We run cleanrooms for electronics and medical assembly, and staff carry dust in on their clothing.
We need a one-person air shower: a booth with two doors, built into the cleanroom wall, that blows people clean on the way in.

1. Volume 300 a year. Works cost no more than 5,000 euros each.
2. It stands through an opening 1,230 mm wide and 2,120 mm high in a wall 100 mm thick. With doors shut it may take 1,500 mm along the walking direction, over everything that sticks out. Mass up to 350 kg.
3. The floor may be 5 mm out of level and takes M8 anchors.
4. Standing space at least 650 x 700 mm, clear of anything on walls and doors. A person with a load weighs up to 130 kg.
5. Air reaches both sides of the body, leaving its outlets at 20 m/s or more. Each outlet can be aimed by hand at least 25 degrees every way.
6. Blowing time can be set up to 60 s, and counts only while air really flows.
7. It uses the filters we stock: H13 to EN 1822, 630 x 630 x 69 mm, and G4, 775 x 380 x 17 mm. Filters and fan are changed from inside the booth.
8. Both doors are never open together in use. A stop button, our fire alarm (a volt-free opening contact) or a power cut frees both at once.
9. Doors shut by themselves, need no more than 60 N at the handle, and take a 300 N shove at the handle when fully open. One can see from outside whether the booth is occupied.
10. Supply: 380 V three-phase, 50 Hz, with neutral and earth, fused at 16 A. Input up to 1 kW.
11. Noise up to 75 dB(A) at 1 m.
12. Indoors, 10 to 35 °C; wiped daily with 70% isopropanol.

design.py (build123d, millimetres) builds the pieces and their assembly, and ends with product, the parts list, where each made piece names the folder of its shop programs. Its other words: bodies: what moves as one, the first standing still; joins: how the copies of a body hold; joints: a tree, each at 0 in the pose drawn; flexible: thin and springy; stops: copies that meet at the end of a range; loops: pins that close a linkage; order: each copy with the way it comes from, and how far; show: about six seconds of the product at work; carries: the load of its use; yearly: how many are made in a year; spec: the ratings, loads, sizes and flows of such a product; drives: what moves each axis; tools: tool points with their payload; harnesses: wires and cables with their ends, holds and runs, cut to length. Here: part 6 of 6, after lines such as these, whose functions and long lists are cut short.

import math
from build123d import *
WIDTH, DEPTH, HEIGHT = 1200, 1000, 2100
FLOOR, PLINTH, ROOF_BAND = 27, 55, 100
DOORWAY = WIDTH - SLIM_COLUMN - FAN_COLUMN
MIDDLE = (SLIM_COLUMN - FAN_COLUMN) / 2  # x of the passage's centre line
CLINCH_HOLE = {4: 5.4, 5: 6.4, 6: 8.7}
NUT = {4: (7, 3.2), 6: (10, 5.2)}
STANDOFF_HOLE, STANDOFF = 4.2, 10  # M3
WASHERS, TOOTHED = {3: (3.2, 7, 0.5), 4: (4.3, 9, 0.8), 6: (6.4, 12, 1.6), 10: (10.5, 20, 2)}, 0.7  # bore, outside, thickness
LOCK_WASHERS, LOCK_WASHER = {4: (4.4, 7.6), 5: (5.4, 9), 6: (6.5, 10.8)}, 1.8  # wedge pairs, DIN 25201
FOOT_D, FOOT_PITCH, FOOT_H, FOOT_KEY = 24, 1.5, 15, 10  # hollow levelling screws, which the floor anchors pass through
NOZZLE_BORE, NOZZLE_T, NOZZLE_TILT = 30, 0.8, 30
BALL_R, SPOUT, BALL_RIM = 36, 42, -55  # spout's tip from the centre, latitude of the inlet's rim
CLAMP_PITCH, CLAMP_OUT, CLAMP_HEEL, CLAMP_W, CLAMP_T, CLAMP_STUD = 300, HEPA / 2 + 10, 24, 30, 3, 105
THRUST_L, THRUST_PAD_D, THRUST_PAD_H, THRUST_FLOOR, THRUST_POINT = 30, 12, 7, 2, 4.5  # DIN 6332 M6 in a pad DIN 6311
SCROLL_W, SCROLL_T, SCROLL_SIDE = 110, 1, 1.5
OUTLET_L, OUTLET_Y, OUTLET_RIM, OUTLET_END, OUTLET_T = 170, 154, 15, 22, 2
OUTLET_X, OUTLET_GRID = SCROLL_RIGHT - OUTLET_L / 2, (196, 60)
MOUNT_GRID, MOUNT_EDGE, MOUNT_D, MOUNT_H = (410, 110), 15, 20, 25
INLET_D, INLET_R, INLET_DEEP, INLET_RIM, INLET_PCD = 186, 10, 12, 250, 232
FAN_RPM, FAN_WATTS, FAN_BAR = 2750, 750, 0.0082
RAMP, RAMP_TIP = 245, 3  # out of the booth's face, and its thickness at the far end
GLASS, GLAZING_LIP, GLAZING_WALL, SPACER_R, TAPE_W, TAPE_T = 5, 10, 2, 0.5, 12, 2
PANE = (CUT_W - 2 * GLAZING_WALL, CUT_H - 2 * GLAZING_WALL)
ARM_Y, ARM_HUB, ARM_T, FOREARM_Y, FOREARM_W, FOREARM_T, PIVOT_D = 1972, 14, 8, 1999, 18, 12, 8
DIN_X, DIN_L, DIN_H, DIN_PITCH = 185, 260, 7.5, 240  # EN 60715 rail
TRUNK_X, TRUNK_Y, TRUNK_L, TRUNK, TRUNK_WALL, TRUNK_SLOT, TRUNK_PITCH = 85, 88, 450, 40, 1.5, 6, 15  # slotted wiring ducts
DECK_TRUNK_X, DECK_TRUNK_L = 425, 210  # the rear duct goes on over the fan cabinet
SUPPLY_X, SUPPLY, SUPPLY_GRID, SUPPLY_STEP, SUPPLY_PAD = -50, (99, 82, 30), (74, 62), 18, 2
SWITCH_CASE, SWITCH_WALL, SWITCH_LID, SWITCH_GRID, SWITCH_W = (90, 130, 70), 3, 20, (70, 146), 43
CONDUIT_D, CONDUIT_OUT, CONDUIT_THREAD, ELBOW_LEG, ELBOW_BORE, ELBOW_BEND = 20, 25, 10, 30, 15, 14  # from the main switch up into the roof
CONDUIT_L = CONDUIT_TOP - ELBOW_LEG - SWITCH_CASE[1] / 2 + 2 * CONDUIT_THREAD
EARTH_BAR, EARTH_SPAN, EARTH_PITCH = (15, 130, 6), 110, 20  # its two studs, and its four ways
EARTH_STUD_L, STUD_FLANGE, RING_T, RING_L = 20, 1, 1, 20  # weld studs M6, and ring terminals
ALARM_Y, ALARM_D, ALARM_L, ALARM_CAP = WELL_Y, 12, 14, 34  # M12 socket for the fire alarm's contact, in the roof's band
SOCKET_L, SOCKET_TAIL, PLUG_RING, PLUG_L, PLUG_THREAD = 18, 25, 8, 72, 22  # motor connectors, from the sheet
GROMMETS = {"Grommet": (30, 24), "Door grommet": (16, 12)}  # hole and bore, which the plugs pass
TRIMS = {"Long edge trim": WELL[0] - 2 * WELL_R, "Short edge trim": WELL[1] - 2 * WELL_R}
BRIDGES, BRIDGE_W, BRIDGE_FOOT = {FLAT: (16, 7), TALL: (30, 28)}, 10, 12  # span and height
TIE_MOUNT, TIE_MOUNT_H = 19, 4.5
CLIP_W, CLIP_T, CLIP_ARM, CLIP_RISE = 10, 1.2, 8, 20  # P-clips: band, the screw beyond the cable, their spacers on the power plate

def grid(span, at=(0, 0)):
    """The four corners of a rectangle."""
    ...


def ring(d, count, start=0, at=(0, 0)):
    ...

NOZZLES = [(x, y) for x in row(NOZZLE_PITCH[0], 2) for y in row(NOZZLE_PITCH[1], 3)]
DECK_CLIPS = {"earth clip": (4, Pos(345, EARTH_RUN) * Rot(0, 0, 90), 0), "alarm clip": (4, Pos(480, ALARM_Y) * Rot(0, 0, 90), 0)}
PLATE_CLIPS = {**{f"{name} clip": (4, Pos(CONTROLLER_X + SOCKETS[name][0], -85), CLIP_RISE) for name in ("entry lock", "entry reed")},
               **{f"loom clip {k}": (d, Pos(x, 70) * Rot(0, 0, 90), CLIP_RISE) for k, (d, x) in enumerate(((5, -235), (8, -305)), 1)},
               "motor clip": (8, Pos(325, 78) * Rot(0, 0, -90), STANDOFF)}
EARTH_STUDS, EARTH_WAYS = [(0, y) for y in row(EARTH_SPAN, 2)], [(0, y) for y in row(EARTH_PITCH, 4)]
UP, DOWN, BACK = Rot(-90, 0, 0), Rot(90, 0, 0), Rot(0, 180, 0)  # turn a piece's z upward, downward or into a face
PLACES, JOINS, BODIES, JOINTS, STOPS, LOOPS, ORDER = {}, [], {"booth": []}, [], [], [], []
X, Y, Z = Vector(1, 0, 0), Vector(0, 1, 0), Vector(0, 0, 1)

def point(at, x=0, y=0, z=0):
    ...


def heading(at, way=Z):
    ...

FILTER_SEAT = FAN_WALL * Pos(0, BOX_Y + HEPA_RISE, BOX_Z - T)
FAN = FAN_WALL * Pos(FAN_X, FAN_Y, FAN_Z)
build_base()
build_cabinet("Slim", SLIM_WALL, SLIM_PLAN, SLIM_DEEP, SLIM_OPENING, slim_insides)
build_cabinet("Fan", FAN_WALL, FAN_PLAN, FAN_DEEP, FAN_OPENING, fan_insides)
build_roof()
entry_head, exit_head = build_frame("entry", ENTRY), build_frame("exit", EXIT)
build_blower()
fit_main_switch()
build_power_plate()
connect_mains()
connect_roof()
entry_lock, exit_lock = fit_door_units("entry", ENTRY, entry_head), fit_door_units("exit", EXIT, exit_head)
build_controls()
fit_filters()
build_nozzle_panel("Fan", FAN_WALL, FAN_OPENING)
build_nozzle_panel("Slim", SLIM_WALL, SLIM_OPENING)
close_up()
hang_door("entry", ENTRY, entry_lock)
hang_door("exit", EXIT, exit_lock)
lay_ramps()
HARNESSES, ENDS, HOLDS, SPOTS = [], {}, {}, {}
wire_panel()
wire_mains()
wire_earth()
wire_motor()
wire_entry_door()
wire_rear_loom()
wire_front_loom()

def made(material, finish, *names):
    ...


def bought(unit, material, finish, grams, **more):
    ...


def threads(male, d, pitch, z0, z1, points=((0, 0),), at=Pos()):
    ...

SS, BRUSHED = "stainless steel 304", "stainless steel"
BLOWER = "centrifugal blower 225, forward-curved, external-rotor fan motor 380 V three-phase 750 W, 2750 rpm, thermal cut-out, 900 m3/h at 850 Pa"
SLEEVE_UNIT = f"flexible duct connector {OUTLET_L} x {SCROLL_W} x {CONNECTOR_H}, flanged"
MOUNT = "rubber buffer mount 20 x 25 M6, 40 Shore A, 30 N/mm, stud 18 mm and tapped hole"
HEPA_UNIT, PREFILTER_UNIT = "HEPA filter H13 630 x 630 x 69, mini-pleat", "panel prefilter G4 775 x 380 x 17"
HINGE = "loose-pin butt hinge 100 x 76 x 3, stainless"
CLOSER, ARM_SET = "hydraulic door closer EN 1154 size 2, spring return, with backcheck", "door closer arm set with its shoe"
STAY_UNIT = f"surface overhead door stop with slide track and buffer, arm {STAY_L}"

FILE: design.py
THRUST_UNIT = f"thrust screw DIN 6332 M6 x {THRUST_L} with pad DIN 6311, stainless"
ALARM_UNIT = "sealed M12 panel connector, 2 poles, 60 V 4 A, for an M20 hole, with bridging cap"
KEY_UNIT = "stainless momentary push button for a 12 mm hole, 24 V 2 A"
STOP_UNIT = "mushroom emergency stop switch for a 22 mm hole, yellow collar, latching, 2 NC, 24 V 3 A"
LAMP_UNIT, SWITCH_UNIT = "recessed LED lamp 24 V 11 W, 172 across", "enclosed rotary main switch 16 A 400 V, 4-pole, 0-1 at 90 degrees, padlockable"
TRUNKING, DECK_TRUNKING = (f"slotted wiring duct {TRUNK} x {TRUNK} x {length} with its cover" for length in (TRUNK_L, DECK_TRUNK_L))
THROUGH_UNIT, EARTH_UNIT = "screw-clamp rail terminal 2.5 mm2 with its current bar", "rail earth terminal 2.5 mm2, bonded to the rail"
CONNECTOR = "sealed circular connector, 3 poles and earth, 400 V 10 A, for an M20 hole, with strain relief"
FASTENERS = {
    "Joint bolt": "ISO4017 M6x12", "Clamp stud": f"STUD M6x{CLAMP_STUD}", "Hinge screw": "ISO10642 M5x12", "Stay screw": "ISO10642 M6x12",
    "Handle bolt": "ISO4762 M8x60", "Set screw": "ISO4026 M4x6", "Lock screw": "ISO4762 M5x45", "Armature screw": "ISO4762 M6x16",
    "Tapping screw": "TAPPING 2.9x9.5", "Wiring stud": "STUD M4x10", "Plate stud": "STUD M4x18",
    "Release stud": "STUD M4x8", "Clip stud": "STUD M4x30", "Lock nut M6": "ISO7040 M6", "Dome nut M4": "DIN1587 M4",
    **{f"Washer M{d}": f"ISO7089 M{d}" for d in WASHERS},
    **{f"Nut M{d}": f"ISO4032 M{d}" for d in NUT},
    **{f"Clinch nut M{d}": f"CLINCH M{d}" for d in CLINCH_HOLE},
    "Standoff M3": f"STANDOFF M3x{STANDOFF}",
    **{name: name.replace("Button screw", "ISO7380") for name in PLACES if name.startswith("Button screw")},
}
CABINET = ("front shell", "rear shell", "inner wall", "deck", "top cap", "nozzle panel", "panel rib")
FAN_TORQUE = round(FAN_WATTS / (FAN_RPM * math.pi / 30), 1)
CLEAN_SIDE = [*[f"{side} {piece}" for side in ("Slim", "Fan") for piece in CABINET], "Plenum side", "Wall rib", "Cross duct",
              "Skin stiffener", "Box stay", "Panel hook", "Nozzle cup", "Nozzle pad", "Nozzle ball"]
AIMED = [f"nozzle {k + 1}.tilt" for k in range(2 * len(NOZZLES))]

product = {
    "name": "Stainless steel cleanroom air shower",
    "yearly": 300,
    "pieces": {
        **made(SS, BRUSHED, "Floor pan", "Floor channel", "Anchor boss", "Slim plinth", "Fan plinth", "Roof deck", "Roof hood", "Roof lid",
               "Roof rib", "Cross duct", "Ceiling tray", *BRIDGES),
        **made(SS, BRUSHED, *[f"{side} {piece}" for side in ("Slim", "Fan") for piece in (*CABINET, "bottom cap", "lifting bearer")]),
        **made(SS, BRUSHED, "Plenum side", "Sensor bracket", "Access cover", "Control fascia", "Fan rail", "Pressure box", "Pressure box back",
               "Skin stiffener", "Box stay", "Wall rib", "Seat frame", "Filter guide", "Clamp sleeve", "Filter clamp", "Return grille", "Grille rib",
               "Filter rail", "Panel hook", "Nozzle cup", "Release plate"),
        "Filter catch": {"folder": "filter_catch", "material": "stainless spring steel 301", "finish": BRUSHED, "flexible": True},
        **made(SS, BRUSHED, "Hinge jamb", "Strike jamb", "Frame head", "Threshold", "Frame lug", "Outer skin", "Inner skin", "Hinge stile",
               "Strike stile", "Top rail", "Bottom rail", "Handle spacer", "Handle bush", "Hinge backing", "Shoe backing", "Lock backing",
               "Armature backing", "Stay backing", "Frame shim"),
        **made(SS, "polished stainless steel", "Nozzle seat", "Nozzle ball", "Pull handle", "Outer handle post", "Inner handle post"),
        **made("steel DC01", "zinc steel", "Inlet guard"),
        **made("galvanised steel DX51D", "zinc steel", "Power plate"),
        **made("foam", "dark grey foam", "Slim base seal", "Fan base seal", "Slim roof seal", "Fan roof seal", "Slim panel gasket",
               "Fan panel gasket", "Access cover gasket", "Lid gasket", "Nozzle pad"),
        **made("foam", "cream foam", "Door core"),  # dense, rigid polyurethane board, where the seals are soft EPDM foam
        **made("silicone", "dark grey rubber", "Jamb gasket", "Cross gasket"),
        **made("rubber EPDM", "black rubber", "Long glazing strip", "Short glazing strip"),
        **made("aluminium 6063-T6", "aluminium", "Long window spacer", "Short window spacer"),
        **made("ABS", "black plastic", "Status bezel"),
        **made("PC", "clear", "Display window"),
        **made("FR4", "green", "Controller board", "Status board"),
        "Red lens": {"folder": "status_lens", "material": "acrylic", "finish": "#d01824 plastic"},
        "Green lens": {"folder": "status_lens", "material": "acrylic", "finish": "#14b060 plastic"},

        "Blower scroll": bought(BLOWER, "galvanised steel", "zinc steel", 4000, threads=[
            *threads(False, 4, 0.7, SCROLL_W + SCROLL_SIDE, SCROLL_W - 4, ring(INLET_PCD, 4, 45)),
            *threads(False, 5, 0.8, OUTLET_T, -4, grid(OUTLET_GRID), Pos(OUTLET_X, OUTLET_Y, SCROLL_W / 2) * UP)]),
        "Blower wheel": bought(BLOWER, "galvanised steel", "zinc steel", 730),
        "Fan motor stator": bought(BLOWER, "steel and copper", "aluminium", 5200),
        "Fan motor rotor": bought(BLOWER, "steel and aluminium", "black paint", 3000),
        "Connector flange": bought(SLEEVE_UNIT, "galvanised steel", "zinc steel", 175),
        "Connector sleeve": bought(SLEEVE_UNIT, "coated polyester fabric", "dark grey fabric", 25),
        "Mount stud": bought(MOUNT, "zinc steel", "zinc steel", 8.9, threads=threads(True, 6, 1, 0, -18)),
        "Mount rubber": bought(MOUNT, "rubber NR", "black rubber", 6.9),
        "Mount cap": bought(MOUNT, "zinc steel", "zinc steel", 6.3, threads=threads(False, 6, 1, MOUNT_H, MOUNT_H - 6)),
        "HEPA filter frame": bought(HEPA_UNIT, "aluminium", "aluminium", 2400),
        "HEPA filter media": bought(HEPA_UNIT, "glass fibre filter paper", "white paper", 1300),
        "HEPA filter gasket": bought(HEPA_UNIT, "foam", "black foam", 30),
        "Prefilter frame": bought(PREFILTER_UNIT, "aluminium", "aluminium", 280),
        "Prefilter fleece": bought(PREFILTER_UNIT, "polyester filter fleece", "white fabric", 120),
        "Window pane": bought(f"toughened glass pane {PANE[0]} x {PANE[1]} x {GLASS}", "glass", "clear", 3330),
        "Glazing tape": bought(f"double-sided glazing tape {TAPE_W} x {TAPE_T}", "foam", "black foam", 10),
        "Hinge frame leaf": bought(HINGE, SS, BRUSHED, 117),
        "Hinge door leaf": bought(HINGE, SS, BRUSHED, 101),
        "Hinge pin": bought(HINGE, SS, BRUSHED, 41),
        "Closer body": bought(CLOSER, "aluminium A380", "#55585a paint", 850),
        "Closer pinion": bought(CLOSER, "steel", "zinc steel", 72, threads=threads(False, 6, 1, ARM_HUB - 0.5, ARM_HUB - 12)),
        "Closer arm": bought(ARM_SET, "steel", "#8a8a90 paint", 305),
        "Closer forearm": bought(ARM_SET, "steel", "#8a8a90 paint", 365),
        "Closer shoe": bought(ARM_SET, "steel", "#8a8a90 paint", 220),
        "Stay track": bought(STAY_UNIT, "aluminium", "aluminium", 265),
        "Stay buffer": bought(STAY_UNIT, "rubber PU", "dark grey rubber", 4.4),
        "Stay arm": bought(STAY_UNIT, SS, BRUSHED, 385),
        "Stay bracket": bought(STAY_UNIT, SS, BRUSHED, 122),
        "Lock magnet": bought("electromagnetic door lock 24 V 4 W, 1800 N, fail-safe, with leads", "aluminium and steel", "aluminium", 850),
        "Lock armature": bought("lock armature plate 130 x 33 x 11 with two guide pins", "mild steel", "zinc steel", 365),
        "Armature washer": bought("rubber washer 6.6 x 28 x 2.5", "rubber EPDM", "black rubber", 1.7),
        "Reed contact": bought("recessed reed door contact 10 mm, 24 V 0.5 A, with leads", "ABS", "grey plastic", 4),
        "Reed magnet": bought("recessed door magnet 10 mm in a flanged case", "ABS", "grey plastic", 6),
        "Display": bought("character LCD 16 x 2 with I2C backpack, 5 V 0.15 W, holes for M3", "glass and epoxy board", "blue plastic", 38),
        "Speaker": bought("loudspeaker 40 x 40 x 18, 8 ohm, 3 W", "zinc steel", "black paint", 50),
        "Key body": bought(KEY_UNIT, SS, BRUSHED, 5, threads=threads(True, 12, 0.75, 0, -12)),
        "Key button": bought(KEY_UNIT, SS, BRUSHED, 0.8),
        "Key nut": bought(KEY_UNIT, "nickel brass", "nickel", 1.1, threads=threads(False, 12, 0.75, 0, 3)),
        "Stop button body": bought(STOP_UNIT, "PA6", "yellow plastic", 14, threads=threads(True, 22, 1.5, -13, -0.5)),
        "Stop button head": bought(STOP_UNIT, "PA6", "red plastic", 14),
        "Stop button nut": bought(STOP_UNIT, "PA6", "grey plastic", 2, threads=threads(False, 22, 1.5, 0, 6)),
        "Stop button contacts": bought(STOP_UNIT, "PA6", "grey plastic", 28),
        "Presence sensor": bought("photoelectric sensor 15.6 x 48.5 x 42, background, 800 mm, PNP 24 V", "ABS", "dark grey plastic", 61),
        "Air switch": bought("air pressure switch 50 to 500 Pa, closing contact 24 V 0.1 A, flange mount", "PA6", "light grey plastic", 75),
        "Lamp housing": bought(LAMP_UNIT, "aluminium", "white paint", 260),
        "Lamp diffuser": bought(LAMP_UNIT, "acrylic", "white, lit", 60),
        "Device rail": bought(f"DIN rail 35 x 7.5 x {DIN_L}", "zinc steel", "zinc steel", 92),
        "Circuit breaker": bought("circuit breaker 4-pole C6 400 V", "PA6-GF30 V0", "light grey plastic", 272),
        "Control breaker": bought("circuit breaker 1-pole C4 230 V", "PA6-GF30 V0", "light grey plastic", 68),
        "Contactor": bought("contactor 3-pole 9 A, coil 24 V DC", "PA6-GF30 V0", "dark grey plastic", 130),
        "Overload relay": bought("thermal overload relay 1.6 to 2.5 A 400 V, automatic reset, rail mount", "PA6-GF30 V0", "grey plastic", 150),
        "Rail terminal": bought(THROUGH_UNIT, "PA6-GF30 V0", "light grey plastic", 5.2),
        "Rail terminal bar": bought(THROUGH_UNIT, "brass", "tin", 2.1),
        "Earth terminal": bought(EARTH_UNIT, "PA6-GF30 V0", "#9cc020 plastic", 5.2),
        "Earth terminal bar": bought(EARTH_UNIT, "brass", "tin", 8.3),
        "Wiring duct": bought(TRUNKING, "PVC", "grey plastic", 88),
        "Wiring duct cover": bought(TRUNKING, "PVC", "grey plastic", 34),
        "Deck wiring duct": bought(DECK_TRUNKING, "PVC", "grey plastic", 41),
        "Deck wiring duct cover": bought(DECK_TRUNKING, "PVC", "grey plastic", 16),
        "Rail end stop": bought("DIN rail end clip, 8 wide", "PA6", "grey plastic", 9),
        "Power supply": bought("enclosed power supply 24 V 50 W, 2.2 A, 99 x 82 x 30", "aluminium", "aluminium", 230,
                               threads=threads(False, 3, 0.5, 0, 4, grid(SUPPLY_GRID))),
        "Main switch case": bought(SWITCH_UNIT, "PC V0", "light grey plastic", 125, threads=[
            entry for turn in (UP, DOWN)
            for entry in threads(False, CONDUIT_D, 1.5, SWITCH_CASE[1] / 2, SWITCH_CASE[1] / 2 - CONDUIT_THREAD, at=Pos(0, 0, CONDUIT_OUT) * turn)]),
        "Main switch cover": bought(SWITCH_UNIT, "PC V0", "light grey plastic", 68),
        "Main switch body": bought(SWITCH_UNIT, "PA6", "black plastic", 125),
        "Main switch plate": bought(SWITCH_UNIT, "ABS", "yellow plastic", 14),
        "Main switch knob": bought(SWITCH_UNIT, "PA6", "red plastic", 24),
        "Conduit": bought(f"stainless conduit 20 x 1.5 x {CONDUIT_L:g}, both ends M20 x 1.5", SS, BRUSHED, 172,
                          threads=threads(True, CONDUIT_D, 1.5, 0, 15) + threads(True, CONDUIT_D, 1.5, CONDUIT_L - 15, CONDUIT_L)),
        "Conduit elbow": bought("conduit elbow M20 x 1.5, male and female", "nickel brass", "nickel", 200, threads=[
            *threads(True, CONDUIT_D, 1.5, 0, -9),
            *threads(False, CONDUIT_D, 1.5, ELBOW_LEG, ELBOW_LEG - CONDUIT_THREAD, at=Pos(0, 0, CONDUIT_OUT) * DOWN)]),
        "Conduit locknut": bought("serrated earthing locknut M20 x 1.5", "nickel brass", "nickel", 6, threads=threads(False, CONDUIT_D, 1.5, 0, 4)),
        "Earth tag": bought("earth tag M20 with a hole for M6", "brass", "brass", 6),
        "Earth bar": bought("earth terminal bar 15 x 6 x 130, four ways M6", "brass", "brass", 90,
                            threads=threads(False, 6, 1, EARTH_BAR[2], 0, EARTH_WAYS)),
        "Alarm socket": bought(ALARM_UNIT, "PA6 V0", "black plastic", 10,
                               threads=threads(True, 20, 1.5, 0, -9) + threads(True, ALARM_D, 1, 4, ALARM_L)),
        "Alarm bridge": bought(ALARM_UNIT, "PA6 V0", "black plastic", 5, threads=threads(False, ALARM_D, 1, 6, ALARM_L)),
        "Mains inlet": bought("mains inlet plug, 5-pole 400 V 16 A, for an M20 hole", "PA6 V0", "black plastic", 28,
                              threads=threads(True, 20, 1.5, 0, -9)),
        "Toothed washer": bought("toothed lock washer DIN 6798 A 6.4, stainless", SS, BRUSHED, 0.3),
        **{f"Lock washer M{d}": bought(f"wedge-locking washer pair M{d}, DIN 25201", "steel", "zinc steel", grams)
           for d, grams in zip(LOCK_WASHERS, (0.4, 0.5, 0.8))},
        "Joint spacer": bought("large washer ISO 7094, 6.6 x 22 x 2, stainless", SS, BRUSHED, 5.5),
        "Cover spacer": bought("round spacer M5 x 5, bore 5.3, outside 10, nylon", "PA6", "white plastic", 0.3),
        "Port spacer": bought("round spacer M5 x 2, bore 5.3, outside 10, stainless", SS, BRUSHED, 0.9),
        "Lid spacer": bought("round spacer M4 x 2, bore 4.3, outside 8, nylon", "PA6", "white plastic", 0.1),
        "Plate spacer": bought("aluminium round spacer M4 x 10, plain, outside 8", "aluminium", "aluminium", 1),
        "Motor socket": bought(CONNECTOR, "PA6 V0", "black plastic", 20,
                               threads=threads(True, 20, 1.5, 0, -9) + threads(True, PLUG_THREAD, 1, PLUG_RING - 2, SOCKET_L)),
        "Motor plug": bought(CONNECTOR, "PA6 V0", "black plastic", 30, threads=threads(False, PLUG_THREAD, 1, PLUG_RING, SOCKET_L)),
        **{f"Cable clip {d} mm": bought(f"nylon P-clip {d} mm, 10 wide, M4, black", "PA6", "black plastic", 0.8)
           for d, *_ in (*DECK_CLIPS.values(), *PLATE_CLIPS.values())},
        "Clip spacer": bought(f"aluminium round spacer M4 x {CLIP_RISE}, plain, outside 8", "aluminium", "aluminium", 2),
        "Tie mount": bought(f"self-adhesive cable tie mount {TIE_MOUNT} x {TIE_MOUNT}", "PA66", "white plastic", 0.7),
        **{name: bought(f"clip-on edge trim for 1 mm sheet, {length} long", "PVC", "black plastic", round(0.028 * length, 1), flexible=True)
           for name, length in TRIMS.items()},
        "Gland nut": bought("gland locknut M20 x 1.5, nylon", "PA6", "light grey plastic", 2, threads=threads(False, 20, 1.5, 0, 6)),
        **{name: bought(f"push-in rubber grommet, hole {hole}, bore {bore}, for 1 mm sheet", "rubber EPDM", "black rubber", grams)
           for (name, (hole, bore)), grams in zip(GROMMETS.items(), (2.6, 1))},
        "Nozzle stud": bought("weld stud M4 x 8, ISO 13918 PT, stainless", SS, BRUSHED, 0.8, threads=threads(True, 4, 0.7, 1, 8)),
        "Earth stud": bought(f"weld stud M6 x {EARTH_STUD_L}, ISO 13918 PT, stainless", SS, BRUSHED, 4.3,
                             threads=threads(True, 6, 1, STUD_FLANGE, EARTH_STUD_L)),
        "Thrust screw": bought(THRUST_UNIT, SS, BRUSHED, 5.5, threads=threads(True, 6, 1, THRUST_PAD_H + 1, THRUST_FLOOR + THRUST_L)),
        "Thrust pad": bought(THRUST_UNIT, SS, BRUSHED, 4.5),
        "Earth lug": bought("ring terminal M6, 2.5 mm2", "copper", "tin", 2),
        "Frame plug": bought("hole plug 13 mm, flat head", "PA66", "grey plastic", 0.7),
        "Frame sealant": bought("neutral-cure cleanroom silicone sealant", "silicone", "grey rubber", 45),
        "Ramp": bought(f"solid EPDM threshold ramp {DOORWAY} x {RAMP} x {FLOOR}", "rubber EPDM", "black rubber", 3400),
        "Levelling foot": bought("hollow levelling screw M24 x 1.5 x 15, hexagon socket 10 right through, stainless, 1000 kg", SS, BRUSHED, 41,
                                 threads=threads(True, FOOT_D, FOOT_PITCH, 0, FOOT_H)),
        "Lifting eye": bought("eye bolt DIN580 M10, 230 kg, stainless A2", SS, BRUSHED, 93, threads=threads(True, 10, 1.5, -17, 0)),
        "Weld nut": bought("hexagon weld nut DIN 929 M10, stainless", SS, BRUSHED, 9.6, threads=threads(False, 10, 1.5, -1, 7)),
        "Anchor plug": bought("hole plug 20 mm, flat head", "PA66", "grey plastic", 1.3),
        "Cabinet plug": bought("hole plug 20 mm, flat head, for 1 mm sheet", "PA66", "grey plastic", 1.3),
        # Clinch nuts, studs and standoffs are of a hardened stainless grade, which 304 sheet needs
        **{name: {"bought": size, "material": SS, "finish": BRUSHED} for name, size in FASTENERS.items()},
    },
    "bodies": BODIES,
    "joins": JOINS,
    "joints": JOINTS,
    "stops": STOPS,
    # A closer's pinion is taken to give 13 to 20 N m; its arms pass on 1.07 times that at the shut door, 1.63 at most, 0.24 at 90 degrees
    # and 0.15 at the stop. The gasket takes 3 of the 13 N m, the rest holds the armature on its magnet; the handle is pulled with 40 N.
    # Shut, the forearm passes the pinion at 37 and is 10 short of dead centre: it carries 350 to 540 N, for 43 MPa of prying in the arm.
    # The stay's arm passes the hinge at 114: a shove of 300 N at the handle puts 1620 N and 103 MPa in it, and nothing in the closer.
    # The top hinge then takes 980 N, for 120 MPa in its necks, and each of the bracket's four countersunk screws 405 N.
    "loops": LOOPS,
    # Air: twelve jets of 30 at 25 m/s pass 760 m3/h and ask for 820 Pa (jets 430, HEPA filter 160, prefilter 70, ducts 40, guard 40, deck port 80),
    # which is 430 W at the shaft. The blower's 13.5 kg sink 1.1 on its mounts and bounce at 15 Hz, so an eighth of its unbalance at 46 Hz gets through.
    "drives": [{"joint": "blower wheel", "by": ["Fan motor stator-1", "Fan motor rotor-1"], "rated": FAN_TORQUE, "peak": 2 * FAN_TORQUE,
                "speed": 6 * FAN_RPM, "brake": False}],
    "tools": [{"on": "Floor pan-1", "at": [MIDDLE, 0, FLOOR], "payload_kg": 150}],  # the user
    "carries": [{"on": ["Floor pan-1"], "newtons": 1500}],
    # Supplies
    #   380 V three-phase with neutral and earth, 2 A, fused at 16 A or less on site: mains inlet, main switch, five cores of 2.5 mm2
    #   in the conduit, breaker C6; behind the breaker all mains wires are 1.5 mm2
    #   24 V DC, 2.2 A, not earthed (SELV): the power supply, from L3 through the control breaker C4, and N; 1.3 A are drawn through
    #   0.75 mm2, and the controller board's fuse guards the leads of AWG22 and 0.25 mm2
    #   5 V DC, 0.7 A: the controller board's regulator, for its logic, the display and the voice amplifier
    # Loads and inputs, each from the header of its name
    #   fan motor, 1.7 A: contactor, overload relay, terminals U V W PE, four cores of 1.5 mm2, connectors in roof deck and fan deck;
    #   its own cut-out opens its star point, and needs no leads
    #   coil, 0.15 A: a transistor, in series with the overload's opening contact, the fire alarm's and the first contacts of both stops
    #   entry lock, exit lock, 0.17 A each: a transistor each, fed through the fire alarm's contact and the second contacts of both stops
    #   lamp, 0.46 A, and entry status, exit status, 0.04 A each: transistors
    #   entry reed, exit reed, sensor, air switch: 24 V inputs, for the interlock and the start; key 1 to 3: logic inputs
    #   display: I2C; speaker: the voice amplifier; emergency stop, in the passage, and exit stop, on the clean side: four cores, two channels
    #   fire alarm: two cores to the socket for the building's volt-free opening contact
    #   earth: mains inlet to the earth bar, and from a way each to the conduit's tag, the fan cabinet's stud, and the earth terminals, which
    #   serve their rail, the power supply and the motor;
    #   base, slim wall, door frames, covers and lids carry no mains, and are bonded by their screws, bare metal on bare metal
    # Interlock: an open door locks the other. Whoever comes in by the entry door crosses the beam, which, like the start key, locks both
    # doors and starts the fan for the set 0 to 99 s; these count only while the air switch sees 275 Pa or more (jets of 20 m/s).
    # Without that air the display says so, the contactor stays off until the start key is pressed, and only the entry door is freed.
    # On the way out there is no shower, and the empty booth is ready again 5 s after
    # the entry door has shut. Either stop button, the fire alarm or a power cut stops the fan and frees both doors, whatever the program does.
    "harnesses": HARNESSES,
    "order": ORDER,
    "show": [
        {"move": {"main switch": 90}, "seconds": 0.3},
        {"move": {"entry door": 90}, "seconds": 1},
        {"light": True, "seconds": 0.3},
        {"move": {nozzle: 20 for nozzle in AIMED}, "seconds": 0.6},
        {"move": {"entry door": 0}, "seconds": 1},
        {"move": {"blower wheel": 2160}, "seconds": 1.5, "steady": True},
        {"move": {"exit door": 90}, "seconds": 1},
        {"move": {"exit door": 0}, "seconds": 0.8},
    ],
    "spec": {
        "size": [None, None, HEIGHT],
        "grams": 323000,
        "volts": 380,
        "watts": 850,
        "rpm": FAN_RPM,
        "range_c": [5, 40],
        "bar": FAN_BAR,
        "wetted": [f"{piece}-{k + 1}" for piece in CLEAN_SIDE for k in range(len(PLACES[piece]))],
        "meets": ["filtered air", "isopropanol"],
        "mates": [["Seat frame-1", "HEPA filter seat 630 x 630", point(FILTER_SEAT), heading(FILTER_SEAT)],
                  *[[f"Levelling foot-{k}", "floor anchor seat", point(at), list(-Z)] for k, at in enumerate(PLACES["Levelling foot"], 1)]],
        "flows": [{"of": "air", "bar": FAN_BAR, "in": point(FAN, z=SCROLL_W), "out": point(ball, z=SPOUT - 3), "bore": NOZZLE_BORE}
                  for ball in PLACES["Nozzle ball"][::len(NOZZLES)]],
    },
}
